Subject: Reusable jet target for our air-defence range

We run a gunnery and missile training range and fly the targets ourselves. When one comes home damaged, our own workshop repairs it and we pay. We need an unmanned jet target drone, launched from our rail, flown past the crews and recovered by parachute. We expect to take 120 a year.

It should reach 600 km/h low down, turn at 5 g with short peaks of 8 g, and stay up for 30 minutes, most of that waiting high at part throttle between runs. It carries up to 5 kg. Today that is a scoring unit (160 x 120 x 85 mm, 2 kg) and a radar lens (a 203 mm ball, 2.2 kg, centred 104 mm from its mounting face, with four M6 threads on a 50 mm square). Heavier scoring units will follow.

Take-off mass may not pass 75 kg, which is what our parachutes are rated for. Empty, we want 50 kg, because a crew carries it off rough ground. Assembled, it has to stand in a shelter bay 4.0 m long and 2.6 m wide. The wings must come off with hand tools for the road.

The launcher holds the aircraft on two pins on its centreline, 1,220 mm apart. Each needs a socket 14 mm across and 7.5 mm deep under the belly, and the balance point must lie between them. The booster pushes on the rear pin with up to 9.5 kN, 10° upward, and lets go at 45 m/s.

Range safety insists on a stop command that works with the flight control and its batteries dead: engines off, parachute out.

Expect sand, showers and spilt kerosene. We are aiming at €45,000 per aircraft without our payload, and at damage that can be put right from a shelf of spares.

---

**What sizes the aircraft**

At 600 km/h (167 m/s) the air's dynamic pressure is 17 kPa. With about 0.04 m² of drag area, drag is 680 N. At 8 g, 75 kg needs 5.9 kN of lift, or 2.94 kN a wing. The booster's 9.5 kN gives 9.4 kN along the belly.

**Layout**

1. **Two 390 N turbojets outside the tail.** One gives 390 N against 680. A single 800 N engine would need an intake duct and a hot pipe through the body. Outside, each engine comes out of its clamps after eight M4 screws.

2. **Swept wing, 2.30 m span, 1.83 m² counted across the body.** At 45 m/s it needs a lift coefficient of 736 N / (1.24 kPa x 1.83) = 0.32; half the area would need 0.65. The sweep lets the spar cross at station 1,868 mm from the nose while the lift acts near 2,020. An unswept wing lifting there would put its spar through the rear tank. The price is a bend in the spar and a torque on it.

3. **V-tail.** A level tailplane at the engines' height would stand in their intakes or their jets. Two fins at 43.5° stand above them and have two moving surfaces, where a fin and tailplane have three.

4. **Heavy things forward, fuel round the spar.** The engines weigh down the tail, so the electronics, the payload and eight steel plates (4.6 kg) sit in the nose. One 8.8 l tank lies on each side of the spar. Two 2.2 l header tanks in the nose fill first and empty last. I estimate the centre of mass at 1,835 at take-off, 1,810 with the rear tank empty and 1,870 at worst in flight, against a neutral point near 1,990.

**Structure at this price**

5. **Formed polycarbonate skins over laser-cut plywood.** Glass laminate is lighter, but every shell needs hours of lay-up. Formed halves, 1.2 mm on the body and 1 mm on wings and fins, suit 120 a year and can be stocked as spares. They need frames, and clear 1.5 mm webs in wings and fins, to hold their shape. This choice serves the price and costs mass.

6. **Spar.** The centre spar is a 70 x 3 mm 6061-T6 tube. At 8 g, 2.94 kN acting 0.50 m outside its saddle gives 1.47 kN·m. On 8.2 cm³ left at the pin holes that is about 180 MPa, against a yield of some 240. Each wing plugs in 150 mm deep and is held by two M8 bolts from below; its electrical plug mates blind.

7. **Launch shoes.** Sockets sit at stations 1,780 and 3,000, on both sides of the centre of mass. Screws through a plastic skin into spruce would work loose, so each 7075 shoe passes through a window in the skin and has four 11.7 mm pegs bonded into the keel: 9.4 kN / (4 x 11.7 x 14.4 mm) = 14 MPa along the grain. Two 4 mm plywood webs stiffen the keel over the rear shoe.

**Control surfaces**

8. **One servo type, four times: 6 N·m rated, 10 peak.** Equal 38 mm arms give a ratio of 1:1, and the pushrod carries at most 280 N at 20°. Taking 0.01 of hinge-moment coefficient per degree, an elevon at 600 km/h needs 17 kPa x 0.063 m² x 0.162 m x 0.01 = 1.7 N·m per degree, so 3° uses 5.2 N·m. The full 20° is for launch and slow flight; above 64 m/s the controller reduces it as the dynamic pressure rises, down to those 3°. A ruddervator needs 0.6 N·m per degree before its horn balance helps, so rated torque gives 10°, and there the controller stops it.

9. **Hinges.** Each elevon turns in three 686 ball bearings. Each ruddervator has one at the root and three bronze knuckles in the thin fin.

**Getting it back**

10. **The hatch is thrown, not lifted.** A servo only turns a hook off a pin. The packed pilot chute then pushes with 160 N, 0.795 m from the hinge: 127 N·m. The latch servo's 4 N·m peak could barely lift the lid's own weight. Four bridle legs run to eyes on the spar's saddles at stations 1,800 and 2,136, ahead of and behind the centre of mass. Polyethylene skids take the ground.

11. **Separate stop.** The safety receiver has its own battery, works the latch and stops both fuel pumps.

**Heat and fuel**

12. A 0.6 mm aluminium shield stands between each engine and the plastic tail cone. An engine run must show that the cone stays below 145 °C, where polycarbonate softens, or the shield must grow. Pumps, filters and header tanks hang under the nose tray, so leaks drip clear of the electronics. Plywood is sealed, the flight servos are sealed, and every body bay behind the radar lens has drain holes.

**Making**

- Skins: formed over plugs and trimmed; hence halves that part on the body's centre plane, or on the chord plane of a wing or fin. The hatch's two panels: laser-cut and rolled.
- Frames, ribs, decks: laser-cut plywood with tabs and slots. The 18 mm tail frame and the nose spigot are routed and take threaded bushes in their rims.
- Keel, spines, fin spars: sawn spruce. Control surfaces: spruce, routed as two halves so that rods and hollows are open to the cutter.
- Wing spars: turned in three lengths with plug joints. The elbows are turned, then milled for the angled socket.
- Brackets and saddles: laser-cut aluminium, drilled in jigs. Fin yokes and shoes: milled.
- Engine bands, pylons, tank straps: folded stainless steel. Parachute bay and heat shields: folded aluminium.
- Cranks: laser-cut alloy steel, broached to fit the shafts' flats.
- Tanks: rotomoulded polyethylene, parted through the neck.
- Servo and tail covers: nylon powder printing, since 120 of each hand do not pay for a mould. Nose ring: printed PETG.
- Bought: engines, servos, pumps, header tanks, batteries, autopilot, radio, receivers, parachutes, bearings and fasteners.

**Cables and hoses**

Leads run above the deck through 60 x 22 mm slots that pass their plugs. The engines' fuel hoses run below them, over the deck. Cable and hose reach each engine from below through grommets.

**Assembly**

1. Keel, centre spar in its saddles, floor frames.
2. Decks with tanks strapped beneath, then bulkhead and nose tray.
3. Upper frames, parachute, hatch.
4. Tail frame with yokes, engine beams and tail servos.
5. Shells, skids, shoes.
6. Wing, then fin, on each side.
7. Tail cone, then engines.
8. Nose equipment, then nose.

For service, nose and tail cone are screwed on; the body shells are bonded and must be cut out. Fins go on before the tail cone, so changing one means removing both engines and the cone.

**Check against the brief**

- 600 km/h: to be tested; 680 N estimated against 780 N static. Thrust falls with speed: the pair must be shown to give 680 N at 167 m/s, or larger engines are needed, whose added mass, with nearly as much steel again in the nose, comes out of the fuel.
- 30 minutes: to be tested. Usable fuel is 15.8 kg, less about 1.5 kg left out to keep to 75 kg and the 1.8 kg reserve in the header tanks' upper halves, so the mean flow may be 0.42 kg/min, which the engines' part-throttle figures must confirm before release. At the pumps' full flow (2.2 kg/min) it lasts 5.7 minutes.
- 5 g and 8 g: the centre spar stays under yield on paper; fatigue at its pin holes is still to be worked out. So is the elbow's weld, since welding roughly halves the yield of 6061-T6: if it falls short, the joint must be thickened or heat-treated again. Then the elbow and the whole wing are to be tested. Thrust for a 5 g turn isn't shown either.
- 5 kg payload: 4.2 kg is fitted; a heavier scoring unit replaces steel plates of 0.6 kg each. The outer left plate covers one of the unit's screws, so the plates come off first. Its mounting is to be tested.
- 75 kg at take-off: to be tested by weighing; the estimated 59 kg and 16 kg of fuel leave nothing to spare, so filling stops at 20 l aboard, about 1.5 kg short of full. The 59 kg leaves out leads, hoses and epoxy; whatever the scales show above it comes out of the fuel too, before the first flight.
- 50 kg empty: missed. That was my budget; the pieces, payload included, add up to about 59 kg, the price of formed skins and nose weight. The crew takes the wings off where it lies and carries them separately; at about 5 kg each they leave a body of some 49 kg, which has still to be weighed. Leads, hoses, epoxy and at least 1.8 kg of fuel in the header tanks take it past 50 kg, so these must be drained and the nose, with its 2.2 kg lens, carried separately too.
- Shelter: met, 3.60 x 2.30 m.
- Wings off with hand tools: met, two bolts a side.
- Launcher: sockets met, 14 x 7.5 mm and 3,000 - 1,780 = 1,220 mm apart. Balance is to be weighed: the estimate lies only 55 mm behind the front socket, and steel must come out if it falls ahead. The keel's stress at the peg holes must be calculated before the full push is tested.
- Independent stop: provided; to be proved, including release against the air's suction on the lid. The parachute's opening pull at 600 km/h must be calculated; the model has no delay or reefing to limit it.
- Flying on from 45 m/s: to be tested.
- Sand, showers, kerosene: to be tested. Kerosene can craze stressed polycarbonate, so the skins may need a fuel-proof coat. The latch servo, beside the hatch's 1.5 mm gap, must be a sealed type. Neither is in the model yet.
- Repair from spares: met for wings, fins, nose, tail cone and engines; missed for the bonded body shells, which must be cut out. The spares therefore include a complete body, which takes over the sound parts; that costs money and room.
- €45,000: not costed; that must be done before release. Formed skins, flat plywood, one flight servo type and bought engines serve it.
- Weakest point: balance. The lowest estimate of the neutral point is 1,915. With 3.1 kg of steel in the nose the worst centre of mass would lie only 10 mm ahead of that. To put it the usual 5% of the mean chord (45 mm) ahead takes 59 kg x 35 mm / 1,415 mm = 1.5 kg more, hence the 4.6 kg; the difference adds to the empty mass and comes out of the fuel. First flights must settle where the neutral point is.

**Open points**

The model below doesn't have larger engines, a fuel-proof coat or a sealed latch servo. Besides the sums and tests named above, these points are still to be settled:

- Engines: no release before their thrust at speed is shown.
- Carrying without wings, and how many spare bodies to keep: the range's answer isn't in yet, and both stay open until it is.

design.py (build123d, millimetres) builds the pieces and their assembly, and ends with product, the parts list, where each made piece names the folder of its shop programs. Part 1 of 5:

FILE: design.py
"""Hadaf-1 twin-jet aerial target, drawn in aircraft axes: X aft from the nose, Y to the right, Z up from the wing's root chord."""
import math
from collections import namedtuple
from functools import cache

from build123d import *


def sin(degrees):
    return math.sin(math.radians(degrees))


def cos(degrees):
    return math.cos(math.radians(degrees))


def tan(degrees):
    return math.tan(math.radians(degrees))


RIGHT, LEFT = 1, -1
UPPER, LOWER = 1, -1
SKIN = 1.2
FOIL_SKIN = 1  # on the closely ribbed wings and fins, and on the pods
BOND = 0.15  # epoxy line
SPLIT = 0.09  # each half of a skin stops this short of the plane on which it is bonded
PLAY = 0.25  # of a tab in its slot
SEAM = 0.3  # left open on each side of a joint in the skin
PLY, THIN_PLY = 6, 4
CLEAR = {3: 3.4, 4: 4.5, 5: 5.5, 6: 6.6, 8: 9}  # clearance holes
PITCH = {3: 0.5, 4: 0.7, 5: 0.8, 6: 1, 8: 1.25}
INSERT = {3: (4, 6), 4: (5, 8)}  # brass inserts: outside, length
LEAD_IN, PRESS = 0.4, 0.02  # at the mouth of a reamed hole; by how much a hole is cut under what is pressed into it
EYE_SINK = 2  # at both mouths of an eye for a cord

# Fuselage. Its section is a rhombus with round corners; rows are (station, half width, ridge, keel, height of the widest line)
RIDGE, BELLY = 296, -150
BARREL = (213, RIDGE, BELLY, 48)
CORNERS = (0.54, 0.59, 0.33)  # radii at ridge, side and keel, as shares of the half width
ROWS = {
    "nose": [(0, 3, 3, -3, 0), (8, 20, 20, -19, 0), (28, 39, 41, -36, 2), (70, 62, 71, -54, 5), (190, 106, 130, -86, 13), (350, 150, 188, -113, 24), (600, 193, 260, -139, 39), (740, 208, 287, -147, 45), (840, *BARREL), (930, *BARREL)],
    "tail": [(2360, *BARREL), (2450, *BARREL), (2720, 212, RIDGE, BELLY, 46), (2990, 208, RIDGE, BELLY, 43), (3080, 204, RIDGE, BELLY, 44), (3200, 182, 287, -124, 62), (3330, 150, 270, -66, 90), (3440, 118, 248, 4, 120), (3530, 78, 224, 82, 150), (3580, 38, 200, 138, 170), (3596, 15, 186, 162, 175), (3600, 3, 179, 173, 176)],
}
NOSE_BAND, RING_SPIGOT, RING_WALL = (325, 355), 23, 3
LENS_D, LENS_Z, LENS_PAD, LENS_SCREWS, LENS_FRAME_T = 203, 22, (100, 104), 50, 9  # radar lens under the cap
NOSE_SEAM, BULKHEAD_T, SPIGOT_T, FRAME_WIDTH = 880, 6, 18, 22
ARCH_X = (1253, 1360)
REAR_FRAME_X, REAR_FRAME_T = 2404, 6
TAIL_SEAM, TAIL_FRAME = 3048, (3042, 3060)
SPINE_WIDTH, SPINE_FOOT, KEEL_WIDTH, KEEL_TOP = 30, 278, 40, -134  # longerons behind both seams
FLOOR, SKID_X, SKID_LENGTH, SKID_SCREWS, KEEL_ROW = -160, (1410, 2326), 230, (-100, 0, 100), 12  # skids
SHOE_X, SHOE_ENDS, SHOE_WIDTH, SHOE_CORNER, SHOE_SOCKET = (1780, 3000), (-132, 36), 22, 5, (14, 7.5)  # launch shoes, ahead of and behind the centre of mass; sizes are from their sockets
SHOE_RAMP, SHOE_COUNTERBORE, SHOE_GAP, SHOE_FILM = (90, 7), (11, 6.5), 0.5, 0.08  # the gap is to the skin, the film of epoxy to the keel
PEG_X, PEG_HOLE_D, PEG_CHAMFER, BACKING = (-120, -72, -24, 24), 12, 0.8, (64, 18, 10)  # a shoe's pegs, and the plate over the last two
KEEL_WEB_FOOT, KEEL_WEB_TOP, KEEL_WEB_HEEL = -142, -92, -122  # on both sides of the keel, over the rear shoe
SPLICE_WIDTH, SPLICE_FLANK, SPLICE_TOP = 40, 119, 220  # straps inside the shells' two bonded joints; the front one ends under the hatch's edge
TAPE_WIDTH, TAPE_T = 25, 0.2  # inside the seams that have no longeron behind them
DRAIN_X, DRAIN_Y, DRAIN_D = (850, 1345, 1803, 1905, 2390, 3030, 3075), 30, 6  # beside the keel, in every bay
DECK_TOP, DECK_T, DECK_HALF, DECK_PLUG_X = -8, 3, 196.7, 1048
DECK_FOOT, DECK_SLOT = DECK_TOP - DECK_T, 4.5  # the tabs rest on the floors of their slots, which epoxy fills
LOOM_Z, LOOM_Y, LOOM_SLOT, PANEL_WAY = 76, (20, 35, 50, 65), (60, 22), (46, 150)  # cable ways that pass the plugs
PANEL_X, PANEL_ALONG = {"switch": 925, "right engine": 960, "left engine": 995, "safety": 1030, "filler": 1090, "vent": 1140}, 85  # on the right flank
SWITCH, COUPLING = (5.8, 28), (3, 24)  # radius and length inside the skin

# Tanks under the deck, one on each side of the spar so that the fuel lies at the centre of mass
TANK_X, TANK_TURN, TANK_PAD = (1576, 2150), (180, 0), (200, KEEL_WIDTH, 4)
TANK_LENGTH, TANK_HALF, TANK_FOOT_HALF, TANK_BOTTOM, TANK_R, TANK_WALL = 335, 168, 40, -130, 12, 2.4
NECK_X, NECK_D, NECK_TOP, BUNG_D, BARB_Y, BARB_TOP, TRANSFER_D = -60, 60, 4, 40, 9, 20, 10
STRAP_X, STRAP_WIDTH, STRAP_T, STRAP_SCREW_Y = (-120, 120), 20, 0.5, 181

# Hatch
HATCH, HATCH_EDGE, HATCH_CORNER, HATCH_GAP = (1253, 2210), 81, 25, 1.5  # the edge is measured up the flank
BAY_HALF, BAY_FLOOR, BAY_T, BAY_FLANGE, BAY_WALL_X, WEB_FOOT = 104, 92, 0.6, 72, 2211, 52
HATCH_AXIS, HATCH_OPENS, HATCH_RIB_X, HATCH_SPINE = (2255, 268), 60, (1265, 1279, 1385, 1730, 2060), (1261, 2195)
NECK_R, NECK_FROM, ARM_WIDTH, ARM_T, ARM_TAIL, ARM_BOLTS, STOP_R = 64, 230, 14, 4, 55, ((-85, 17), (-165, 17)), 22
ARM_SLOTS, ARM_SLOT_WIDTH, WAVE_GAP, TETHER = (135, 90), 4.2, 0.6, (2030, 286)
BLOCK_SCREW_Z, ANCHOR, ANCHOR_POST = (246, 266), (2232, 15), 22
SPRING = {"wire": 2.5, "outer": 22, "active_coils": 44, "free_length": 146}
PARACHUTE, PARACHUTE_X, PARTITION_HEIGHT = (400, 204, 137, 10), 1565, 60
PILOT_D, PILOT_X = 110, 1460  # the pilot chute, packed on its spring between bag and lid
BAY_OPENING, HAND_HOLE_D = (1780, 2196, 192, 12), 110  # over the bridle's eyes and the tanks' stoppers
LATCH_Z, LATCH_R, LATCH_OPENS = 232, 30, 50

# Wing. In its own frame X is aft, Y along the span and Z square to the chord plane
DIHEDRAL, ROOT_S, TIP_S = 3, 205, 1052
ROOT_LE, ROOT_TE, LE_SWEEP, TE_SWEEP = 1345, 2405, 51, 33
HALF_THICK, CREST, WEDGE = 0.043, 0.38, 0.58  # inside the skin: elliptic to the crest, flat from WEDGE of the chord
SLOPE = HALF_THICK / (1 - (CREST + WEDGE) / 2)
ROOT_RIB_S, MID_RIB_S, TIP_RIB_S = 219, 617, TIP_S - PLY / 2
WEB_S, FOIL_WEB_T = (308, 410, 513, 720, 810, 905, 975), 1.5  # clear webs that keep the formed skins in shape where a laminate needs none
NOSE_STRIP_S, NOSE_STRIP_DEPTH = (240, 1044), 20  # laps the skins' joint at the leading edge
SPAR_X, KINK_S, SPAR_SWEEP = 1868, 324, 47
TUBE_D, TUBE_WALL, TUBE_HALF, TUBE_BORE = 70, 3, 293, (64.6, 152)
ELBOW_HEAD, ELBOW_SPIGOT, ELBOW_FACE, ELBOW_SOCKET, ELBOW_BORES = 30, 150, 22, (48, 38), ((60.4, 95), (48, 146))  # inside
WING_BOLT_Y = (255, 279)
SPAR_ROOT_D, SPAR_TIP_D = 54, 31
SPAR_JOINTS, SPAR_BORES, SPAR_PLUGS = (ELBOW_FACE, 400, 740, 1084), (42, 35.5, 28), (36, 50, 40)  # turned in three lengths
SPAR_DRILLED = {1: (38, 270), 2: (32, 200)}  # the outer two are drilled out from their plugs: diameter and depth
SADDLE_Y, SADDLE_T, SADDLE_WIDTH, SADDLE_R, SADDLE_SCREW_Z, SADDLE_PINS = 86, 10, 96, 44, (-30, -50), (93, 255, 285)
TRUSS_FOOT, TRUSS_TIP, TRUSS_BAR, TRUSS_NODES, TRUSS_SCREW_Z = -12, (10, 62), 6, (44, 44, 100, 156, 212, 268, 315, 315), (24, 42, 60)
BRIDLE_EYES, BRIDLE_EYE_D = ((-68, 27), (268, 67)), 11  # from the spar's axis, ahead of and behind the centre of mass
SOCKET, PLUG_END = (150, 214), 236
INCIDENCE_X, SOCKET_X, INCIDENCE_D, INCIDENCE_WALL, INCIDENCE_HALF, BRIDGE_Y = (1515, 2135), 1985, 16, 1.5, 236, 165
POD_X, POD_R, POD_NOSE, POD_TAIL, POD_TIP, POD_FORMER_X = (2285, 3122), 50, 110, 229, 3, (2480, 2820)
POD_S = TIP_S + BOND + POD_R

# Elevon. In its own frame X is aft from the hinge and square to it, Y along the hinge
ELEVON_S, ELEVON_HALF, ELEVON_GAP, ELEVON_CHORD, SHROUD_LAP = 816, 168, 4.5, 162, 10
ELEVON_HOLLOWS, HOLLOW_REACH = ((18, 42, 10.3), (46, 70, 7.5), (74, 98, 4.8), (102, 122, 2.4)), 186  # from, to and depth
EYE_Y, EYE_BASE, EYE_SCREW, HINGE_ROD = (-150, 0, 150), 27, 11, (6, 340)
BEARING, ROD_PLAY, SEAT_PLAY = (6, 13, 5), 0.05, 0.03  # 686; retaining compound fills the play
WING_SERVO_Y, SERVO_HATCH, SERVO_SCREWS, SERVO_LAND = -58, (-92.5, -66, 95, 104), (75, 90), -19.5  # under the wing
PORT, PORT_D = (-54, -62), 35
TRAVEL = 20

# V-tail. In a fin's frame X is aft from the leading edge, Y along the span
FIN_LE, FIN_VERTEX, FIN_ANGLE, FIN_CHORD, FIN_ROOT, FIN_TIP = 2825, 202, 43.5, 457, 76, 657
FIN_SPAR, FIN_HINGE, FIN_MID_RIB = (298, 310), 375, 370
SHROUD_ROOT, RUDDER_ROOT, HORN_ROOT, RUDDER_GAP = 60, 141, 531, 2.5
FIN_WEB_S = (176, 273, 465, 560)
FIN_FORMER_X, YOKE_T, YOKE_SIDES, YOKE_END = 2883, 28, (14, 19), 74
YOKE_EAR, YOKE_EAR_R, YOKE_EAR_T, YOKE_TIE_D = (64, 32), 10, 8, 10  # along the fin and off its plane
FIN_ROD_D, FIN_ROD_WALL, FIN_ROD, FIN_SCREW_S = 22, 2, (15, 385), (32, 50)
YOKE_X = (FIN_FORMER_X + PLY / 2, TAIL_FRAME[1])
FIN_ROD_X = [x + YOKE_T / 2 - FIN_LE for x in YOKE_X]
SHAFT_D, SHAFT, TIP_PIN, KNUCKLE_S, KNUCKLE_T, DRIVE_PIN_S = 8, (40, 350), (483, 523), (165, 335, 503), 4, (200, 280)
TAIL_SERVO_S, TAIL_LINK_ANGLE, SERVO_PLATE_T, PLATE_SCREW_N = 36, 30, 8, (36, 76)
TAIL_COVER, TAIL_COVER_SCREW = (3258, 84, 186, 76, 28), 78  # station, offset from the fin's plane, length, width, corner

# Servos and linkage
Servo = namedtuple("Servo", "length width nose below above ear flange screw across shaft flats seat arm")
FLIGHT_SERVO = Servo(65, 30, 15, 44, 12, 10, 3, 4, 16, 8, 6, 17, 5)
LATCH_SERVO = Servo(40, 20, 10, 27, 10, 8, 2.5, 3, 10, 6, 4.5, 14, 4)
LINK, CRANK, BALL_WIDTH, ROD_END, ROD_LENGTH, HOOK_PLAY = 110, 38, 7, 24, 80, 0.15

# Engines
ENGINE_X, ENGINE_Y, ENGINE_Z, ENGINE_R = 3257, 228, 108, 74
BAND_X, BAND_WIDTH, BAND_T, BAND_GAP, BAND_EAR, BAND_SLOT, BAND_BOLT = (-49, 49), 47, 0.8, 1, 24, (14, 50), (12, 85)
TROUGH_R, TROUGH_FROM, TROUGH_FULL = 96, 3062, 3190  # the tail cone gives way to each engine
PYLON_Y, PYLON_HALF, PYLON_T, PYLON_BOLT, PYLON_WINDOW, SHIELD_T = 138.5, 25, 2, 14, (76, 26), 0.6
BEAM_HALF, BEAM_HEIGHT, BEAM_WAIST, BEAM_T, BEAM_SCREW_Y = 128, 46, 22, 10, (-98, -66, 66, 98)
SHELF_TOP, SHELF_HALF, SHELF_END, WEB_T = ENGINE_Z - BEAM_HEIGHT / 2, 124, 3318, 9
FEED_X, FEED_R, FEED_ENTRY_Z = {"cable": 3150, "fuel": 3173}, 82, -15  # each engine is fed from below, where its plug and hose are in reach

# Equipment, all in the nose to balance the engines. Units are (length, width, height), where they stand, and their two screws
TRAY_TOP, TRAY_FRONT, PITOT_HOLE, PUMP_LEAD_HOLE = 26, 405, (579, -108), (750, 69)
TRIM_PLATE, TRIM_PLATES, TRIM_Z, TRIM_BOLTS = (110, 68, 10), 8, -17, (-30, 30)  # steel, on both faces of the tray's web
AERIAL, SMA = (8, 82), (6.35, 0.706, 8)  # quarter-wave whips inside the plastic nose; the SMA jack's 1/4-36 thread
Unit = namedtuple("Unit", "size at screw jack", defaults=[None])
NOSE_UNITS = {
    "Scoring unit": Unit((160, 120, 85), (490, 0), (55, 40), (10, 0)),
    "Autopilot": Unit((85, 50, 25), (640, -110), (30, 0)),
    "Radio": Unit((80, 50, 20), (825, -128), (28, 0), (22, 10)),
    "Satellite antenna": Unit((50, 50, 18), (825, 128), (15, 0)),
    "Safety receiver": Unit((90, 55, 30), (640, 110), (30, 0), (-34, 12)),
}
CONTROLLER = Unit((55, 50, 24), (735, 128), (18, 0))  # one for each engine
FUEL_UNITS = {  # a set for each engine, hung under the tray, so that a leak drips clear of the electrics
    "Fuel filter": Unit((44, 22, 32), (730, 98), (14, 0)),
    "Fuel pump": Unit((56, 32, 37), (820, 98), (16, 0)),
    "Air trap": Unit((320, 96, 117), (695, 54), (100, 0)),  # a header tank: its 2.2 l are the last fuel to go, and keep the nose heavy
}
HOSE_WAY_Z, HOSE_WAY_D, GROMMETS = -1, 12, {"deck": (70, 0, 80, DECK_T), "feed": (16, 11, 21, 2.2)}  # hole, bore, outside, groove
SUCTION_WAY_Z, TEE_X, TEE_BARB = 11, 1110, 18  # the air traps' upper barbs; the tee in the filler's hose, on the deck
PACK, PACK_X, PACK_Y, PACK_STRAP_X = (145, 28, 50), 495, (80, 108), (460, 530)
BOARD, BOARD_X, BOARD_SCREWS, SPACER = (110, 80, 1.6), 650, (100, 70), 10
BOARD_PLUGS = {"pack": (46, 15), "tail": (8, 32), "wing": (-14, 32), "switch": (34, 0), "autopilot": (-48, 0)}

AIR = Pos(0, 1800, -FLOOR) * Rot(0, 0, -90)
WING = Pos(0, 0, -ROOT_S * tan(DIHEDRAL)) * Rot(DIHEDRAL, 0, 0)
FIN = Pos(FIN_LE, 0, FIN_VERTEX) * Rot(FIN_ANGLE, 0, 0)
ENGINE = Pos(ENGINE_X, ENGINE_Y, ENGINE_Z)
FORE, AFT, UP, DOWN, OUT, IN = (Vector(v) for v in ((-1, 0, 0), (1, 0, 0), (0, 0, 1), (0, 0, -1), (0, 1, 0), (0, -1, 0)))


# ---- Places and holes

def aim(origin, z, x=None):
    return Plane(origin, x_dir=x, z_dir=z).location


def spot(frame, *point):
    return (frame * Pos(*point)).position


def way(frame, *direction):
    return spot(frame, *direction) - frame.position


def station(x):
    """A frame across the fuselage: its X is the aircraft's Y, its Y is up."""
    return aim((x, 0, 0), AFT, OUT)


def upright(x, y, z):
    """A frame along the fuselage: its X is aft, its Y is up."""
    return aim((x, y, z), IN, AFT)


def sheet(thickness):
    return Plane.XY.offset(-thickness / 2)


def handed(part, side):
    return part if side == RIGHT else part.mirror(Plane.XZ)


Bore = namedtuple("Bore", "at along d depth kind", defaults=["through"])  # kind: through, blind, tap, tap through, ream, ream through, sunk through


def drill(bores):
    """Cuts the bores from the part being built; a blind one ends in the drill's point."""
    for b in bores:
        plane = Plane(b.at, z_dir=b.along)
        add(Solid.make_cylinder(b.d / 2, b.depth + 1, plane.offset(-1)), mode=Mode.SUBTRACT)
        if mouth(b):
            add(Solid.make_cone(b.d / 2 + mouth(b), b.d / 2, mouth(b), plane), mode=Mode.SUBTRACT)
        if "through" not in b.kind:
            core, more = pilot(b)
            if more:
                add(Solid.make_cylinder(core / 2, more, plane.offset(b.depth)), mode=Mode.SUBTRACT)
            add(Solid.make_cone(core / 2, 0, core / 2 / tan(59), plane.offset(b.depth + more)), mode=Mode.SUBTRACT)


def mouth(bore):
    return LEAD_IN if "ream" in bore.kind else EYE_SINK if "sunk" in bore.kind else 0


def pilot(bore):
    """The drill for a bore, and how much deeper it goes."""
    if "tap" in bore.kind:
        return round(bore.d - PITCH[bore.d], 2), 3 * PITCH[bore.d]
    return (math.floor((bore.d - 0.15) * 4) / 4, 1 if "through" in bore.kind else 0.5) if "ream" in bore.kind else (bore.d, 0)


def insert_bore(place, size, wood=False):
    """The seat of a brass insert whose mouth is at place; in wood it is bonded, in plastics set hot."""
    outside, length = INSERT[size]
    return Bore(place.position, way(place, 0, 0, -1), outside + 0.1 * wood, length + 1, "blind")


def both_sides(bores):
    flip = lambda v: Vector(Vector(v).X, -Vector(v).Y, Vector(v).Z)
    return [*bores, *(b._replace(at=flip(b.at), along=flip(b.along)) for b in bores)]


def seen_from(frame, bores):
    back = frame.inverse()
    return [b._replace(at=spot(back, *b.at), along=way(back, *b.along)) for b in bores]


def folded(legs, t, symmetric=True):
    """The section of bent sheet in the YZ plane. Legs are (straight, angle, inside radius), from the origin along +Y; a positive angle folds up."""
    point, heading, under, over = Vector(0, 0, 0), 0, [], []
    normal = lambda a: Vector(0, -sin(a), cos(a))
    for length, angle, radius in legs:
        end = point + Vector(0, cos(heading), sin(heading)) * length
        for edges, lift in ((under, 0), (over, t)):
            edges.append(Edge.make_line(point + normal(heading) * lift, end + normal(heading) * lift))
        point, reach = end, radius + t if angle > 0 else -radius
        if angle:
            centre = point + normal(heading) * reach
            for edges, lift in ((under, 0), (over, t)):
                edges.append(Edge.make_three_point_arc(*(centre - normal(heading + angle * f) * (reach - lift) for f in (0, 0.5, 1))))
            heading += angle
            point = centre - normal(heading) * reach
    rim = [*under, Edge.make_line(point, point + normal(heading) * t), *over[::-1]]
    if symmetric:
        return Face(Wire([*rim, *(edge.mirror(Plane.XZ) for edge in rim[::-1])])).clean()
    return Face(Wire([*rim, Edge.make_line((0, 0, t), (0, 0, 0))]))


def strip(section, length):
    """A section in the YZ plane, drawn out along X about the origin."""
    return Solid.extrude(section.moved(Pos(-length / 2, 0, 0)), AFT * length)


# ---- The fuselage's form

def blend(rows, count=36):
    """Rows at even steps, on curves that pass through the given ones and never overshoot them."""
    steps = [math.hypot(b[0] - a[0], 2 * (b[1] - a[1])) for a, b in zip(rows, rows[1:])]
    rates = [[(v - u) / h for u, v in zip(a, b)] for a, b, h in zip(rows, rows[1:], steps)]
    slopes = [rates[0], *([2 * p * q / (p + q) if p * q > 0 else 0 for p, q in zip(a, b)] for a, b in zip(rates, rates[1:])), rates[-1]]
    out = []
    for i in range(count):
        s, k = i * sum(steps) / (count - 1), 0
        while k < len(steps) - 1 and s > steps[k]:
            s, k = s - steps[k], k + 1
        t, h = s / steps[k], steps[k]
        out.append([(1 + 2 * t) * (1 - t) ** 2 * a + t * (1 - t) ** 2 * h * p + t * t * (3 - 2 * t) * b + t * t * (t - 1) * h * q for a, b, p, q in zip(rows[k], rows[k + 1], slopes[k], slopes[k + 1])])
    return out


def row_at(x):
    return min(blend(ROWS["nose" if x < ROOT_LE else "tail"], 1500), key=lambda row: abs(row[0] - x))[1:]


def corners(row, insets=(0, 0, 0)):
    """Ridge, side and keel circle: (y, z, radius)."""
    half, ridge, keel, widest = row
    a, b, c = (half * share for share in CORNERS)
    return [(0, ridge - a, a - insets[0]), (half - b, widest, b - insets[1]), (0, keel + c, c - insets[2])]


def flank(a, b):
    """Elevation of the normal of the flat between two corner circles."""
    return math.degrees(math.atan2(b[1] - a[1], b[0] - a[0]) + math.acos((a[2] - b[2]) / math.dist(a[:2], b[:2])))


def half_rim(circles):
    """Arcs and flats from the ridge down the right side to the keel, in a station's frame."""
    angles = [90, flank(*circles[:2]), flank(*circles[1:]), -90]
    arcs = [[Vector(y + r * cos(t), z + r * sin(t)) for t in (a, (a + b) / 2, b)] for (y, z, r), a, b in zip(circles, angles, angles[1:])]
    return [Edge.make_three_point_arc(*arcs[0]), Edge.make_line(arcs[0][2], arcs[1][0]), Edge.make_three_point_arc(*arcs[1]), Edge.make_line(arcs[1][2], arcs[2][0]), Edge.make_three_point_arc(*arcs[2])]


def as_cubic(edge):
    """An arc as one cubic, which lofts more evenly."""
    if edge.geom_type == GeomType.LINE:
        return edge
    reach = 4 / 3 * math.tan(edge.length / edge.radius / 4) * edge.radius
    return Edge.make_bezier(edge @ 0, edge @ 0 + (edge % 0) * reach, edge @ 1 - (edge % 1) * reach, edge @ 1)


def half_section(rim, skirt=0):
    """The right half, closed on the centre plane, or by a drafted skirt beyond it."""
    ridge, keel = rim[0] @ 0, rim[-1] @ 1
    back = [keel, *([keel + Vector(-skirt, -skirt / 10), ridge + Vector(-skirt, skirt / 10)] if skirt else []), ridge]
    return Wire([*rim, *(Edge.make_line(p, q) for p, q in zip(back, back[1:]))])


def outline(inset, row=BARREL):
    rim = half_rim(corners(row, [inset] * 3))
    return Face(Wire([*rim, *(edge.mirror(Plane.YZ) for edge in rim[::-1])]))


def hull(end, inset=0, skirt=0):
    """The right half of the nose or the tail, inset square to its skin."""
    rows, sections = blend(ROWS[end]), []
    for k, row in enumerate(rows):
        a, b = rows[max(k - 1, 0)], rows[min(k + 1, len(rows) - 1)]
        slopes = [sign * (b[i] - a[i]) / (b[0] - a[0]) for i, sign in ((2, 1), (1, 1), (3, -1))]
        shift = inset * slopes[1] / math.hypot(1, slopes[1])
        insets = [inset * math.hypot(1, m) - m * shift for m in slopes]
        rim = [as_cubic(edge) for edge in half_rim(corners(row[1:], insets))]
        sections.append(half_section(rim, skirt).moved(station(row[0] + shift)))
    return Solid.make_loft(sections)


def barrel(x0, x1, inset=0, skirt=0):
    return Solid.extrude(Face(half_section(half_rim(corners(BARREL, [inset] * 3)), skirt)).moved(station(x0)), AFT * (x1 - x0))


def between(x0, x1):
    """The room of a right half, from station to station."""
    return Solid.make_box(x1 - x0, 400, 900, Plane((x0, SPLIT, -400)))


@cache
def skin(end, x0, x1):
    return (hull(end) & between(x0, x1)) - hull(end, SKIN, 10)


def on_skin(body, point, toward):
    """A place on the body's surface, seen along toward; its Z points out."""
    hit, normal = max(body.find_intersection_points(Axis(point, toward)), key=lambda found: found[0].dot(toward))
    return aim(hit, normal if normal.dot(toward) > 0 else -normal)


@cache
def skin_screws(end, x, shares):
    """Places on the flats of the right side; shares are (flat, how far along it)."""
    rim, frame = half_rim(corners(row_at(x))), station(x)
    flats = [(rim[1 if flat == UPPER else 3], share) for flat, share in shares]
    return [on_skin(hull(end), spot(frame, *(edge @ share)), way(frame, -(edge % 0).Y, (edge % 0).X, 0)) for edge, share in flats]


def cap_screws():
    return skin_screws("nose", NOSE_BAND[0] - RING_SPIGOT / 2, ((UPPER, 0.5), (LOWER, 0.5)))


def nose_screws():
    return skin_screws("nose", NOSE_SEAM - SPIGOT_T / 2, ((UPPER, 0.15), (UPPER, 0.9), (LOWER, 0.2), (LOWER, 0.85)))


def tail_screws():
    return skin_screws("tail", TAIL_FRAME[1] - 6.5, ((UPPER, 0.55), (LOWER, 0.2), (LOWER, 0.85)))


def drains(x0, x1):
    body = lambda x: hull("nose") if x < NOSE_SEAM else hull("tail") if x > REAR_FRAME_X else barrel(x - 50, x + 50)
    return through_skin([on_skin(body(x), Vector(x, DRAIN_Y, 0), DOWN) for x in DRAIN_X if x0 < x < x1], DRAIN_D)


def through_skin(places, d):
    return [Bore(p.position, way(p, 0, 0, -1), d, 3) for p in places]


def under_skin(places):
    return [p * Pos(0, 0, -SKIN - 2 * BOND) for p in places]


UPPER_FLANK, LOWER_FLANK = flank(*corners(BARREL)[:2]), flank(*corners(BARREL)[1:])
RIDGE_R, KEEL_R = corners(BARREL)[0][2], corners(BARREL)[2][2]
FLANK_OUT = (RIDGE - RIDGE_R) * sin(UPPER_FLANK) + RIDGE_R
FLANK = Rot(UPPER_FLANK - 90, 0, 0)  # Z square to the upper right flank, -Y up along it
FIN_SLOT = Pos(0, 0, FIN_VERTEX) * Rot(FIN_ANGLE - 90, 0, 0)  # Z along the right fin's span, Y outboard of its plane


def body_width(z):
    """Half the barrel's width at a height near the wing."""
    y, mid, r = corners(BARREL)[1]
    drop = max(z - mid, r * sin(LOWER_FLANK))
    return y + math.sqrt(r * r - drop * drop) - (z - mid - drop) * tan(LOWER_FLANK)


def trough(radius):
    """The room that the tail cone leaves round the right engine."""
    grow = radius - TROUGH_R
    start, full, end = Vector(TROUGH_FROM - grow, 25 + grow), Vector(TROUGH_FULL, radius), Vector(3450, radius)
    back = [end, Vector(end.X, 0), Vector(start.X, 0), start]
    rim = Wire([Edge.make_tangent_arc(full, FORE, start), Edge.make_line(full, end), *(Edge.make_line(p, q) for p, q in zip(back, back[1:]))])
    return Solid.revolve(Face(rim), 360, Axis.X).moved(Pos(0, ENGINE_Y, ENGINE_Z))


# ---- The aerofoil

def aerofoil(u):
    """Half the thickness inside the skin at u of the chord, as a share of the chord."""
    if u <= CREST:
        return HALF_THICK * math.sqrt(max(1 - (1 - u / CREST) ** 2, 0))
    return HALF_THICK - SLOPE * (u - CREST) ** 2 / (2 * (WEDGE - CREST)) if u <= WEDGE else SLOPE * (1 - u)


def leading(s):
    return ROOT_LE + (s - ROOT_S) * tan(LE_SWEEP)


def trailing(s):
    return ROOT_TE + (s - ROOT_S) * tan(TE_SWEEP)


def wing_height(x, s):
    chord = trailing(s) - leading(s)
    return chord * aerofoil((x - leading(s)) / chord)


def foil_rim(x0, x1, s, wall, sweeps=(0, 0), steps=24):
    """Curve and flat of the upper surface at span s, lying wall outside the aerofoil."""
    share = lambda t: WEDGE * (1 - cos(90 * t / steps))
    plain = lambda t: Vector(share(t), 0, math.copysign(aerofoil(share(t)), t))

    def point(t):
        along = (plain(t + 0.01) - plain(t - 0.01)).normalized()
        swept = along.Z * (tan(sweeps[0]) + share(t) * (tan(sweeps[1]) - tan(sweeps[0])))
        return Vector(x0, s, 0) + plain(t) * (x1 - x0) + Vector(-along.Z, 0, along.X) * wall * math.hypot(1, swept)

    ends = [(point(t + 0.05) - point(t - 0.05)) * 10 for t in (0, steps)]
    curve = Edge.make_spline([point(t) for t in range(steps + 1)], ends, parameters=list(range(steps + 1)), scale=False)
    return [curve, Edge.make_line(point(steps), Vector(x1, s, wall))]


def closed(edges, *points):
    """The edges, closed by straight lines through the points."""
    chain = [edges[-1] @ 1, *(Vector(p) for p in points), edges[0] @ 0]
    return Wire([*edges, *(Edge.make_line(p, q) for p, q in zip(chain, chain[1:]))])


def foil_skin(x0, x1, s, sweeps=(0, 0)):
    outer, inner = foil_rim(x0, x1, s, FOIL_SKIN, sweeps), foil_rim(x0, x1, s, 0, sweeps)
    return Wire([*outer, Edge.make_line(outer[1] @ 1, inner[1] @ 1), *inner[::-1], Edge.make_line(inner[0] @ 0, outer[0] @ 0)])


WING_ENDS, SWEEPS = (140, 1090), (LE_SWEEP, TE_SWEEP)
ELEVON = Pos(trailing(ELEVON_S) - ELEVON_CHORD / cos(TE_SWEEP), ELEVON_S, 0) * Rot(0, 0, -TE_SWEEP)
ELEVON_SLOPE = SLOPE / cos(TE_SWEEP)
SPAR = aim((SPAR_X, KINK_S, 0), (sin(SPAR_SWEEP), cos(SPAR_SWEEP), 0), UP)
KINK = spot(WING, SPAR_X, KINK_S, 0)
SPAR_WAY = way(WING * SPAR, 0, 0, 1)
ELBOW = aim(KINK, OUT, Vector(SPAR_WAY.X, 0, SPAR_WAY.Z))  # its Y points down, along the wing bolts
RUDDER = FIN * Pos(FIN_HINGE, 0, 0)
RUDDER_CHORD = FIN_CHORD - FIN_HINGE


@cache
def wing_body(wall):
    """The right wing's lower half, to wall outside the aerofoil, in the elevon's frame."""
    sections = [closed(foil_rim(leading(s), trailing(s), s, wall, SWEEPS), (trailing(s), s, -30), (leading(s), s, -30)) for s in WING_ENDS]
    return Solid.make_loft(sections, ruled=True).mirror(Plane.XY).moved(ELEVON.inverse())


def spar_d(t):
    return SPAR_ROOT_D + (SPAR_TIP_D - SPAR_ROOT_D) * (t - SPAR_JOINTS[0]) / (SPAR_JOINTS[-1] - SPAR_JOINTS[0])


def spar_x(s):
    return SPAR_X + (s - KINK_S) * tan(SPAR_SWEEP)


def pod_radius(x):
    aft = max(x - (POD_X[1] - POD_TIP - POD_TAIL), 0)
    return POD_R - POD_OGIVE + math.sqrt(POD_OGIVE**2 - aft**2)


POD_OGIVE = (POD_TAIL**2 + POD_R**2 - POD_TIP**2) / (2 * (POD_R - POD_TIP))
POD = aim((0, POD_S, 0), IN, AFT)  # in the wing's frame; its Z points at the wing


def servo_screws(servo):
    return [(x, y) for x in (-servo.nose - servo.ear / 2 - 0.5, servo.length - servo.nose + servo.ear / 2 + 0.5) for y in (-servo.across / 2, servo.across / 2)]


# In a link's frame Z is the hinge, the servo stands LINK ahead on z = 0, and both cranks point along Y
WING_LINK = aim((0, WING_SERVO_Y, 0), OUT, AFT)  # in the elevon's frame
TAIL_LINK = aim((0, TAIL_SERVO_S, 0), OUT, AFT) * Rot(0, 0, -TAIL_LINK_ANGLE)  # in the ruddervator's frame
WING_SERVO = WING_LINK * Pos(-LINK, 0, 0)
TAIL_SERVO = TAIL_LINK * Pos(-LINK, 0, 0) * Rot(0, 0, TAIL_LINK_ANGLE)
SERVO_PLATE = aim((0, TAIL_SERVO_S + FLIGHT_SERVO.flange + SERVO_PLATE_T / 2, 0), OUT, AFT)
LATCH = aim((ARCH_X[0] + PLY / 2, 0, LATCH_Z), AFT, DOWN)


# ---- Fuselage skins

def make_nose_cap(side=RIGHT):
    with BuildPart() as cap:
        add(skin("nose", -5, NOSE_BAND[0] - SEAM))
        drill(through_skin(cap_screws(), CLEAR[4]))
    return handed(cap.part, side)


def nose_cone_holes():
    return through_skin(nose_screws(), CLEAR[4]) + drains(NOSE_BAND[1], NOSE_SEAM)


def make_nose_cone(side=RIGHT):
    with BuildPart() as cone:
        add(skin("nose", NOSE_BAND[1] + SEAM, NOSE_SEAM - SEAM))
        drill(nose_cone_holes())
    return handed(cone.part, side)


NOSE_RING = station(NOSE_BAND[0]) * Rot(0, 0, 45)
PITOT = Pos(sum(NOSE_BAND) / 2, 0, row_at(sum(NOSE_BAND) / 2)[2])


def make_nose_ring():
    """The band between cap and cone, with a spigot for each."""
    front, rear = NOSE_BAND
    with BuildPart() as ring:
        for x0, x1, inset in ((front - RING_SPIGOT, front, SKIN + 2 * BOND), (front, rear, 0), (rear, rear + RING_SPIGOT, SKIN + BOND / 2)):
            loft([ring_section(x, inset) for x in (x0, x1)], ruled=True)
        loft([ring_section(x, SKIN + RING_WALL) for x in (front - RING_SPIGOT, front, rear, rear + RING_SPIGOT)], ruled=True, mode=Mode.SUBTRACT)
        seats = seen_from(NOSE_RING, both_sides([insert_bore(p, 4) for p in under_skin(cap_screws())]))
        mast = seen_from(NOSE_RING, [Bore(PITOT.position - UP * 3, UP, 8.2, 22)])
        for seat, start, length in [*((s, 1, 10.5) for s in seats), (mast[0], 7, 10)]:
            add(Solid.make_cylinder(seat.d / 2 + 4, length, Plane(seat.at, z_dir=seat.along).offset(start)))
        drill([*(s._replace(kind="through", depth=13) for s in seats), *mast])
    return ring.part


def cone_outline(x, inset):
    row, next_row = row_at(x), row_at(x + 20)
    rim = half_rim(corners(row, [inset * math.hypot(1, (next_row[i] - row[i]) / 20) for i in (1, 0, 2)]))
    return Face(Wire([*rim, *(edge.mirror(Plane.YZ) for edge in rim[::-1])]))


def ring_section(x, inset):
    return cone_outline(x, inset).moved(NOSE_RING.inverse() * station(x))


LENS_FRAME_X, PITOT_WAY_Z = NOSE_BAND[1] + RING_SPIGOT, -74
LENS_HOLES = [(i * LENS_SCREWS / 2, j * LENS_SCREWS / 2) for i in (-1, 1) for j in (-1, 1)]


def make_lens_frame():
    """Bonded behind the ring; it stiffens the cone and carries the radar lens."""
    with BuildPart() as frame:
        with BuildSketch(sheet(LENS_FRAME_T)):
            add(cone_outline(LENS_FRAME_X, SKIN + BOND / 2))
            with Locations(*((y, LENS_Z + z) for y, z in LENS_HOLES)):
                Circle(CLEAR[6] / 2, mode=Mode.SUBTRACT)
            with Locations((0, PITOT_WAY_Z), (0, 140), (-105, LENS_Z), (105, LENS_Z)):
                Circle(20, mode=Mode.SUBTRACT)
        extrude(amount=LENS_FRAME_T)
    return frame.part


def hatch_opening(gap=0):
    """On the flank's frame; it runs out over the ridge."""
    with BuildSketch() as opening:
        with Locations((sum(HATCH) / 2, -HATCH_EDGE - 110)):
            RectangleRounded(HATCH[1] - HATCH[0] - 2 * gap, 220 - 2 * gap, HATCH_CORNER - gap)
    return opening.sketch


def keel_holes(x0, x1):
    return [Bore(Vector(x + dx, KEEL_ROW, BELLY), UP, CLEAR[4] + 0.5, 5) for x in SKID_X for dx in SKID_SCREWS if x0 < x + dx < x1] + drains(x0, x1)


def shoe_outline(grow=0):
    with BuildSketch() as plan:
        with Locations((sum(SHOE_ENDS) / 2, 0)):
            RectangleRounded(SHOE_ENDS[1] - SHOE_ENDS[0] + 2 * grow, SHOE_WIDTH + 2 * grow, SHOE_CORNER + grow)
    return plan.sketch


def shoe_windows(x0, x1):
    """The skin gives way to the launch shoes, which sit on the keel itself."""
    return [Pos(x, 0, FLOOR) * shoe_outline(SHOE_GAP) for x in SHOE_X if x0 < x < x1]


def panel(name):
    return FLANK * Pos(PANEL_X[name], -PANEL_ALONG, FLANK_OUT)


BARRELS = {"Forward": (NOSE_SEAM, ARCH_X[1]), "Centre": (ARCH_X[1], REAR_FRAME_X)}  # they meet on the second arch
ROOT_HOLES = [(SPAR_X, KINK.Z, TUBE_D + 1), *((x, 0, INCIDENCE_D + 1) for x in (*INCIDENCE_X, SOCKET_X))]


def barrel_holes(which, side):
    panels = [panel(name) for name in PANEL_X if which == "Forward" and side == RIGHT]
    return keel_holes(*BARRELS[which]) + through_skin(panels, 12.2)


def make_barrel_shell(which, side=RIGHT):
    x0, x1 = BARRELS[which]
    with BuildPart() as shell:
        add(barrel(x0, x1) & between(x0 + SEAM, x1 - SEAM))
        add(barrel(x0, x1, SKIN, 10), mode=Mode.SUBTRACT)
        extrude(FLANK * hatch_opening(), amount=300, mode=Mode.SUBTRACT)
        for window in shoe_windows(x0, x1):
            extrude(window, amount=KEEL_TOP - FLOOR, mode=Mode.SUBTRACT)
        drill([Bore(Vector(x, 230, z), IN, d, 70) for x, z, d in ROOT_HOLES if x0 < x < x1])
        drill(barrel_holes(which, side))
    return handed(shell.part, side)


def fin_opening():
    """The fin's section with a gap round it, on the frame of its slot."""
    gap = FOIL_SKIN + 1.6
    rim = [edge.moved(Rot(-90, 0, 0)) for edge in foil_rim(FIN_LE, FIN_LE + FIN_CHORD, 0, gap + 0.5)]
    heel = Edge.make_three_point_arc(rim[1] @ 1, (FIN_LE + FIN_CHORD + gap + 0.5, 0), (rim[1] @ 1) * 1 - Vector(0, 2 * gap + 1))
    return Face(Wire([*rim, heel, *(edge.mirror(Plane.XZ) for edge in rim[::-1])]))


def fin_prism():
    return Solid.extrude(fin_opening().moved(FIN_SLOT), way(FIN_SLOT, 0, 0, 150))


def make_rear_shell(side=RIGHT):
    with BuildPart() as shell:
        add(skin("tail", REAR_FRAME_X + SEAM, TAIL_SEAM - SEAM))
        add(fin_prism(), mode=Mode.SUBTRACT)
        for window in shoe_windows(REAR_FRAME_X, TAIL_SEAM):
            extrude(window, amount=KEEL_TOP - FLOOR, mode=Mode.SUBTRACT)
        drill(keel_holes(REAR_FRAME_X, TAIL_SEAM))
    return handed(shell.part, side)


def tail_cover_outline(grow):
    x, offset, length, width, corner = TAIL_COVER
    with BuildSketch() as cover:
        with Locations((x, offset)):
            RectangleRounded(length + 2 * grow, width + 2 * grow, corner + grow)
    return cover.sketch


def tail_cover_prism(grow):
    return Solid.extrude(tail_cover_outline(grow).face().moved(FIN_SLOT), way(FIN_SLOT, 0, 0, 150))


@cache
def tail_cover_screws():
    x, offset = TAIL_COVER[:2]
    return [on_skin(hull("tail"), spot(FIN_SLOT, x + dx, offset, 0), way(FIN_SLOT, 0, 0, 1)) for dx in (-TAIL_COVER_SCREW, TAIL_COVER_SCREW)]


def feed_seats():
    """Hose and cable leave the tail cone here, under the engine."""
    return [on_skin(hull("tail"), Vector(x, 0, FEED_ENTRY_Z), OUT) for x in FEED_X.values()]


def tail_cone_holes():
    spacers = [Bore(Vector(ENGINE_X + x, PYLON_Y - 3, ENGINE_Z + z), IN, 13, 8) for x in BAND_X for z in (-PYLON_BOLT, PYLON_BOLT)]
    return through_skin(tail_screws(), CLEAR[4]) + spacers + through_skin(feed_seats(), GROMMETS["feed"][0]) + drains(TAIL_SEAM, ENGINE_X)


def with_trough(body, inset=0):
    hollow = trough(TROUGH_R + inset)
    rest = (body - hollow).solid()
    return rest.fillet(4 - inset, new_edges(body, hollow, combined=rest))


@cache
def tail_cone_room():
    return with_trough(hull("tail", SKIN, 10), SKIN)


@cache
def make_tail_cone(side=RIGHT):
    if side == LEFT:
        return handed(make_tail_cone(), LEFT)
    with BuildPart() as cone:
        add(with_trough(hull("tail") & between(TAIL_SEAM + SEAM, 3700)) - tail_cone_room())
        add(fin_prism(), mode=Mode.SUBTRACT)
        add(tail_cover_prism(0.5), mode=Mode.SUBTRACT)
        drill(tail_cone_holes())
    return cone.part


TAIL_COVER_AT = FIN_SLOT * Pos(*TAIL_COVER[:2], 0)
COVER_T = 2.5


def tail_layer(outer, inner, grow):
    """What lies between two depths under the tail cone's surface, within the cover's outline."""
    prism = tail_cover_prism(grow)
    return (prism & hull("tail", outer, 10 * (outer > 0))) - hull("tail").moved(Pos(way(FIN_SLOT, 0, 0, -inner)))


@cache
def make_tail_cover(side=RIGHT):
    if side == LEFT:
        return handed(make_tail_cover(), LEFT)
    with BuildPart() as cover:
        add(tail_layer(0, COVER_T, 0).moved(TAIL_COVER_AT.inverse()))
        with Locations(*(TAIL_COVER_AT.inverse() * p for p in tail_cover_screws())):
            CounterSinkHole(CLEAR[3] / 2, 3.36, depth=6, counter_sink_angle=90)
    return cover.part


@cache
def make_tail_cover_frame(side=RIGHT):
    """Bonded inside the tail cone; the cover lies on its ledge."""
    if side == LEFT:
        return handed(make_tail_cover_frame(), LEFT)
    back = TAIL_COVER_AT.inverse()
    with BuildPart() as frame:
        add(tail_layer(SKIN + BOND, COVER_T + 7, 5).moved(back))
        add((tail_cover_prism(0.5) - hull("tail").moved(Pos(way(FIN_SLOT, 0, 0, -COVER_T - 0.02)))).moved(back), mode=Mode.SUBTRACT)
        with BuildSketch():
            RectangleRounded(2 * TAIL_COVER_SCREW - 14, TAIL_COVER[3] - 12, 18)
        extrude(amount=150, mode=Mode.SUBTRACT)
        drill(seen_from(TAIL_COVER_AT, [Bore(p.position, way(p, 0, 0, -1), INSERT[3][0], 14) for p in tail_cover_screws()]))
    return frame.part


HATCH_PANELS = {"Front": (HATCH[0], ARCH_X[1] - SEAM), "Main": (ARCH_X[1] + SEAM, HATCH[1])}


def make_hatch_panel(which):
    with BuildPart() as hatch:
        add(barrel(*HATCH_PANELS[which]))
        add(barrel(*HATCH, SKIN, 10), mode=Mode.SUBTRACT)
        extrude(FLANK * hatch_opening(HATCH_GAP), amount=300, mode=Mode.INTERSECT)
        mirror(about=Plane.XZ)
    return hatch.part


CONE_TAPED = (LENS_FRAME_X + LENS_FRAME_T + 1, NOSE_SEAM - SPIGOT_T - 1)
TAPES = {"Cap": ("nose", (-5, NOSE_BAND[0] - RING_SPIGOT - 1), (-300, 400)), "Ridge": ("nose", CONE_TAPED, (0, 400)), "Belly": ("nose", CONE_TAPED, (-300, 0)), "Tail": ("tail", (TAIL_FRAME[1] + 1, 3700), (-300, 400))}


def make_seam_tape(which):
    """Glass tape, laid in epoxy across the joint of two formed halves."""
    end, (x0, x1), (z0, z1) = TAPES[which]
    strip_room = Solid.make_box(x1 - x0, TAPE_WIDTH / 2 + 1, z1 - z0, Plane((x0, -1, z0)))
    with BuildPart() as tape:
        add((hull(end, SKIN + BOND / 3) & strip_room) - hull(end, SKIN + BOND / 3 + TAPE_T, 10))
        mirror(about=Plane.XZ)
    return tape.part


# ---- Frames, decks and longerons

BOTTOM, TOP, START = (Align.CENTER, Align.MIN), (Align.CENTER, Align.MAX), (Align.MIN, Align.CENTER)
ON_BASE = (Align.CENTER, Align.CENTER, Align.MIN)
FITTED = SKIN + BOND
SPLICED = FITTED + SKIN + BOND
TRAY_TABS, DECK_TAB_Y, ARCH_TAB_Y = (-110, 110), (-140, 140), 183
LOOM = [(side * (LOOM_Y[0] + LOOM_Y[-1]) / 2, LOOM_Z) for side in (RIGHT, LEFT)]
SPLICES = {"Front": ARCH_X[1], "Rear": REAR_FRAME_X}
SPLICE_AT = Pos(0, (KEEL_R - FITTED) * cos(LOWER_FLANK), BELLY + KEEL_R + (KEEL_R - FITTED) * sin(LOWER_FLANK)) * Rot(90 + LOWER_FLANK, 0, 0)


def splice_legs(which):
    """Up the lower flat and round the side; the rear one goes on over the ridge to the spine."""
    circles = corners(BARREL)
    rim, (ridge, side, _) = half_rim(circles), (r - FITTED - SKIN for _, _, r in circles)
    lower = (rim[3].length, UPPER_FLANK - LOWER_FLANK, side)
    return [lower, (SPLICE_FLANK, 0, 0)] if which == "Front" else [lower, (rim[1].length, 79 - UPPER_FLANK, ridge), (3, 0, 0)]


def make_splice(which):
    with BuildPart() as splice:
        add(strip(folded(splice_legs(which), SKIN, symmetric=False), SPLICE_WIDTH))
    return splice.part


def splice_room():
    with BuildSketch() as room:
        with Locations((0, SPLICE_TOP)):
            Rectangle(500, 400, align=TOP)
        add(outline(SPLICED), mode=Mode.SUBTRACT)
    return room.sketch

def longeron_notches(spine=True, keel=True, relief=0):
    with BuildSketch() as notches:
        for wanted, width, z, align in ((spine, SPINE_WIDTH, SPINE_FOOT, BOTTOM), (keel, KEEL_WIDTH, KEEL_TOP, TOP)):
            if wanted:
                with Locations((0, z)):
                    Rectangle(width + 2 * PLAY, 30, align=align)
                    if relief:
                        with GridLocations(width - relief, 0, 2, 1):
                            Circle(relief)
    return notches.sketch


def make_bulkhead():
    with BuildPart() as bulkhead:
        with BuildSketch(sheet(BULKHEAD_T)):
            add(outline(FITTED))
            add(longeron_notches(), mode=Mode.SUBTRACT)
            with Locations(*LOOM):
                SlotOverall(*LOOM_SLOT, mode=Mode.SUBTRACT)
            with Locations(PANEL_WAY):
                SlotOverall(LOOM_SLOT[0] + 12, LOOM_SLOT[1], mode=Mode.SUBTRACT)
            with Locations(*((y, TRAY_TOP - PLY / 2) for y in TRAY_TABS)):
                Rectangle(60 + PLAY, PLY + PLAY, mode=Mode.SUBTRACT)
            with Locations(*((y, DECK_FOOT - PLAY / 2) for y in DECK_TAB_Y)):
                Rectangle(60 + PLAY, DECK_SLOT, align=BOTTOM, mode=Mode.SUBTRACT)
            with Locations((0, DECK_FOOT + PLAY / 2)):
                Rectangle(WEB_T + PLAY, 200, align=TOP, mode=Mode.SUBTRACT)
            with Locations(*((side * FUEL_UNITS["Fuel pump"].at[1], HOSE_WAY_Z) for side in (RIGHT, LEFT))):
                Circle(HOSE_WAY_D / 2, mode=Mode.SUBTRACT)
            with Locations(*((side * FUEL_UNITS["Air trap"].at[1], (HOSE_WAY_Z + SUCTION_WAY_Z) / 2) for side in (RIGHT, LEFT))):
                SlotCenterToCenter(SUCTION_WAY_Z - HOSE_WAY_Z, HOSE_WAY_D, rotation=90, mode=Mode.SUBTRACT)
            with Locations((-62, -58), (62, -58)):
                Circle(32, mode=Mode.SUBTRACT)
        extrude(amount=BULKHEAD_T)
    return bulkhead.part


def nose_spigot_bores():
    return seen_from(station(NOSE_SEAM - SPIGOT_T / 2), both_sides([insert_bore(p, 4, wood=True)._replace(depth=17, kind="through") for p in under_skin(nose_screws())]))


def make_nose_spigot():
    with BuildPart() as spigot:
        with BuildSketch(sheet(SPIGOT_T)):
            add(outline(SKIN + 2 * BOND))
            add(outline(SKIN + 16), mode=Mode.SUBTRACT)
        extrude(amount=SPIGOT_T)
        drill(nose_spigot_bores())
    return spigot.part


def bay_web():
    """What closes an end of the parachute bay, and carries the cables under it."""
    with BuildSketch() as web:
        with Locations((0, WEB_FOOT)):
            RectangleRounded(2 * BAY_HALF + 8, RIDGE, 12, align=BOTTOM)
        with Locations(*LOOM):
            SlotOverall(*LOOM_SLOT, mode=Mode.SUBTRACT)
        with Locations((0, 140)):
            SlotOverall(150, 64, mode=Mode.SUBTRACT)
    return web.sketch


def servo_window(servo):
    with BuildSketch() as window:
        with Locations((-servo.nose - 0.5, 0)):
            Rectangle(servo.length + 1, servo.width + 1, align=START)
    return window.sketch


def arch_outline():
    """A ring and a web, standing on the deck."""
    with BuildSketch() as arch:
        add(outline(FITTED))
        add(outline(FRAME_WIDTH), mode=Mode.SUBTRACT)
        add(bay_web() & outline(FITTED))
        with Locations((0, DECK_TOP)):
            Rectangle(500, 200, align=TOP, mode=Mode.SUBTRACT)
        with Locations((-ARCH_TAB_Y, DECK_TOP), (ARCH_TAB_Y, DECK_TOP)):
            Rectangle(12, DECK_T, align=TOP)
        add(longeron_notches(keel=False), mode=Mode.SUBTRACT)
    return arch.sketch


def make_arch():
    """At the hatch's front; it holds the latch servo."""
    with BuildPart() as arch:
        with BuildSketch(sheet(PLY)):
            add(arch_outline())
            with Locations(Pos(0, LATCH_Z) * Rot(0, 0, -90)):
                add(servo_window(LATCH_SERVO), mode=Mode.SUBTRACT)
                with Locations(*servo_screws(LATCH_SERVO)):
                    Circle(CLEAR[3] / 2, mode=Mode.SUBTRACT)
        extrude(amount=PLY)
    return arch.part


def make_seam_arch():
    """Closes the bay's front, inside the front splices."""
    with BuildPart() as arch:
        with BuildSketch(sheet(PLY)):
            add(arch_outline())
            add(splice_room(), mode=Mode.SUBTRACT)
        extrude(amount=PLY)
    return arch.part


def make_bay_wall():
    """Closes the bay's rear, carries the hatch hinge, and takes the ends of the saddles' arms to the shells."""
    with BuildPart() as wall:
        with BuildSketch(sheet(PLY)):
            add(arch_outline())
            with Locations((0, DECK_TOP), (-SADDLE_Y - 6, DECK_TOP), (SADDLE_Y + 6, DECK_TOP)):
                Rectangle(32, WEB_FOOT + 12 - DECK_TOP, align=BOTTOM)
            with Locations((0, DECK_TOP)):
                Rectangle(16, DECK_T, align=TOP)
            with Locations(*((side * (SPINE_WIDTH + ARM_T) / 2, HATCH_AXIS[1] - 64) for side in (RIGHT, LEFT))):
                Rectangle(ARM_T + 2, 100, align=BOTTOM, mode=Mode.SUBTRACT)
            with Locations(*((0, z) for z in BLOCK_SCREW_Z)):
                Circle(CLEAR[4] / 2, mode=Mode.SUBTRACT)
            with Locations(*((side * SADDLE_Y, z) for side in (RIGHT, LEFT) for z in TRUSS_SCREW_Z)):
                Circle(CLEAR[6] / 2, mode=Mode.SUBTRACT)
            with Locations((0, ANCHOR[1])):
                Circle(CLEAR[5] / 2, mode=Mode.SUBTRACT)
        extrude(amount=PLY)
    return wall.part


def floor_outline():
    with BuildSketch() as floor:
        add(outline(FITTED))
        with Locations((0, DECK_FOOT)):
            Rectangle(500, 400, align=BOTTOM, mode=Mode.SUBTRACT)
        add(longeron_notches(spine=False), mode=Mode.SUBTRACT)
    return floor.sketch


def make_floor_frame():
    """Under the deck, on each side of the centre spar."""
    with BuildPart() as frame:
        with BuildSketch(sheet(PLY)):
            add(floor_outline())
            with Locations((0, -68)):
                SlotOverall(120, 62, mode=Mode.SUBTRACT)
            with Locations(*((side * SADDLE_Y, z) for side in (RIGHT, LEFT) for z in SADDLE_SCREW_Z)):
                Circle(CLEAR[6] / 2, mode=Mode.SUBTRACT)
        extrude(amount=PLY)
    return frame.part


def make_seam_frame():
    """Under the seam arch; the tray's web ends on it."""
    with BuildPart() as frame:
        with BuildSketch(sheet(PLY)):
            add(floor_outline())
            add(splice_room(), mode=Mode.SUBTRACT)
            with Locations((-62, -58), (62, -58)):
                Circle(32, mode=Mode.SUBTRACT)
        extrude(amount=PLY)
    return frame.part


def make_rear_frame():
    with BuildPart() as frame:
        with BuildSketch(sheet(REAR_FRAME_T)):
            add(outline(SPLICED))
            add(outline(FRAME_WIDTH + 6), mode=Mode.SUBTRACT)
            add(longeron_notches(), mode=Mode.SUBTRACT)
            with Locations(*((side * ARCH_TAB_Y - side * 4, DECK_FOOT - PLAY / 2) for side in (RIGHT, LEFT))):
                Rectangle(12 + PLAY, DECK_SLOT, align=BOTTOM, mode=Mode.SUBTRACT)
        extrude(amount=REAR_FRAME_T)
    return frame.part


def yoke_point(s, n, side=RIGHT):
    return (side * (s * cos(FIN_ANGLE) + n * sin(FIN_ANGLE)), s * sin(FIN_ANGLE) - n * cos(FIN_ANGLE))


YOKE_EARS = [yoke_point(*YOKE_EAR, side) for side in (RIGHT, LEFT)]


def fin_notches(half, hole, relief=0):
    with BuildSketch() as notches:
        for angle in (FIN_ANGLE, 180 - FIN_ANGLE):
            with Locations(Pos(0, FIN_VERTEX) * Rot(0, 0, angle) * Pos(YOKE_END - 1, 0)):
                RectangleRounded(80, 2 * half, relief or 1, align=START)
        with Locations(*((y, FIN_VERTEX + z) for y, z in YOKE_EARS)):
            Circle(hole / 2)
    return notches.sketch


def make_fin_former():
    with BuildPart() as former:
        with BuildSketch(sheet(PLY)):
            add(outline(SKIN + 0.1, row_at(FIN_FORMER_X + PLY / 2)))
            with Locations((0, FIN_VERTEX - 54)):
                Rectangle(500, 400, align=TOP, mode=Mode.SUBTRACT)
            add(longeron_notches(keel=False), mode=Mode.SUBTRACT)
            add(fin_notches(17, CLEAR[6]), mode=Mode.SUBTRACT)
            with Locations((-82, 180), (82, 180)):
                SlotOverall(76, 36, mode=Mode.SUBTRACT)
        extrude(amount=PLY)
    return former.part


SHELF_TAB_Y, TAIL_WEB_TABS, TAIL_SERVO_LEAD = (-45, 45), (35, -70), (42, 165)


def plate_screw_spots():
    return [spot(RUDDER * SERVO_PLATE, TAIL_FRAME[1] - FIN_LE - FIN_HINGE, n, 0) for n in PLATE_SCREW_N]


def tail_frame_bores():
    return seen_from(station(sum(TAIL_FRAME) / 2), both_sides([insert_bore(p, 4, wood=True)._replace(depth=28, kind="through") for p in under_skin(tail_screws())]))


def make_tail_frame():
    thick, row = TAIL_FRAME[1] - TAIL_FRAME[0], row_at(TAIL_FRAME[1])
    with BuildSketch() as windows:
        add(outline(FRAME_WIDTH - 3, row))
        with Locations((0, SHELF_TOP - PLY / 2)):
            Rectangle(500, 34, mode=Mode.SUBTRACT)
        with Locations((0, TAIL_SERVO_LEAD[1] - 2)):
            Rectangle(500, 400, align=BOTTOM, mode=Mode.SUBTRACT)
        with Locations((0, KEEL_TOP + 18)):
            Rectangle(500, 400, align=TOP, mode=Mode.SUBTRACT)
        Rectangle(28, 400, mode=Mode.SUBTRACT)
        offset(amount=-8)
        offset(amount=8)
        with Locations(*((side * TAIL_SERVO_LEAD[0], TAIL_SERVO_LEAD[1]) for side in (RIGHT, LEFT))):
            Circle(14)
        with Locations((0, 250)):
            Circle(17)
    with BuildPart() as frame:
        with BuildSketch(sheet(thick)):
            add(outline(SKIN + 0.1, row))
            add(windows.sketch, mode=Mode.SUBTRACT)
            add(longeron_notches(relief=3.5), mode=Mode.SUBTRACT)
            add(fin_notches(22, YOKE_TIE_D + 0.2, relief=3.5), mode=Mode.SUBTRACT)
            with Locations(*((y, SHELF_TOP - PLY / 2) for y in SHELF_TAB_Y)):
                SlotOverall(50 + PLY + 1, PLY + PLAY, mode=Mode.SUBTRACT)
            with Locations(*((0, z) for z in TAIL_WEB_TABS)):
                SlotOverall(50 + WEB_T + 1, WEB_T + PLAY, rotation=90, mode=Mode.SUBTRACT)
            with Locations(*((side * p.Y, p.Z) for side in (RIGHT, LEFT) for p in plate_screw_spots())):
                Circle(CLEAR[4] / 2, mode=Mode.SUBTRACT)
        extrude(amount=thick)
        drill(tail_frame_bores())
    return frame.part


DECKS = {"front": (NOSE_SEAM + BULKHEAD_T, SPAR_X - SADDLE_WIDTH / 2), "rear": (SPAR_X + SADDLE_WIDTH / 2, REAR_FRAME_X - REAR_FRAME_T / 2)}
NECKS = [x + NECK_X * cos(turn) for x, turn in zip(TANK_X, TANK_TURN)]
STRAP_SCREWS = [(x + dx, side * STRAP_SCREW_Y) for x in TANK_X for dx in STRAP_X for side in (RIGHT, LEFT)]
BRIDGES = [(x, side * BRIDGE_Y) for x in (*INCIDENCE_X, SOCKET_X) for side in (RIGHT, LEFT)]


def make_deck(which):
    x0, x1 = DECKS[which]
    with BuildPart() as deck:
        with BuildSketch(sheet(DECK_T)):
            with Locations((x0, 0)):
                Rectangle(x1 - x0, 2 * DECK_HALF, align=START)
            if which == "front":
                with Locations(*((NOSE_SEAM, y) for y in DECK_TAB_Y)):
                    Rectangle(BULKHEAD_T, 60, align=START)
            else:
                with Locations((x1, ARCH_TAB_Y - 4), (x1, 4 - ARCH_TAB_Y)):
                    Rectangle(REAR_FRAME_T, 12, align=START)
            with Locations(*((x, 0) for x in NECKS)):
                Circle(NECK_D / 2 + 0.6, mode=Mode.SUBTRACT)
            with Locations((DECK_PLUG_X, 0)):
                Circle(GROMMETS["deck"][0] / 2, mode=Mode.SUBTRACT)
            with Locations(*((x, side * DECK_HALF) for x in SPLICES.values() for side in (RIGHT, LEFT))):
                Rectangle(SPLICE_WIDTH + 1, 3, mode=Mode.SUBTRACT)
            with Locations(*STRAP_SCREWS):
                Circle(CLEAR[4] / 2, mode=Mode.SUBTRACT)
            with Locations(*((x, side * ARCH_TAB_Y) for x in (*ARCH_X, BAY_WALL_X) for side in (RIGHT, LEFT))):
                Rectangle(PLY + PLAY, 12 + PLAY, mode=Mode.SUBTRACT)
            with Locations((BAY_WALL_X, 0)):
                Rectangle(PLY + PLAY, 16 + PLAY, mode=Mode.SUBTRACT)
            with Locations(*BRIDGES), GridLocations(32, 0, 2, 1):
                Rectangle(10 + PLAY, PLY + PLAY, mode=Mode.SUBTRACT)
        extrude(amount=DECK_T)
    return deck.part


def make_bridge():
    """Holds an incidence tube or a wing socket down on the deck."""
    with BuildPart() as bridge:
        with BuildSketch(sheet(PLY)):
            with Locations((0, DECK_TOP)):
                Trapezoid(46, 26, 70, align=BOTTOM)
                with GridLocations(32, 0, 2, 1):
                    Rectangle(10, DECK_T, align=TOP)
            Circle(INCIDENCE_D / 2 + 0.1, mode=Mode.SUBTRACT)
            Rectangle(INCIDENCE_D + 0.2, 20, align=TOP, mode=Mode.SUBTRACT)
        extrude(amount=PLY)
    return bridge.part
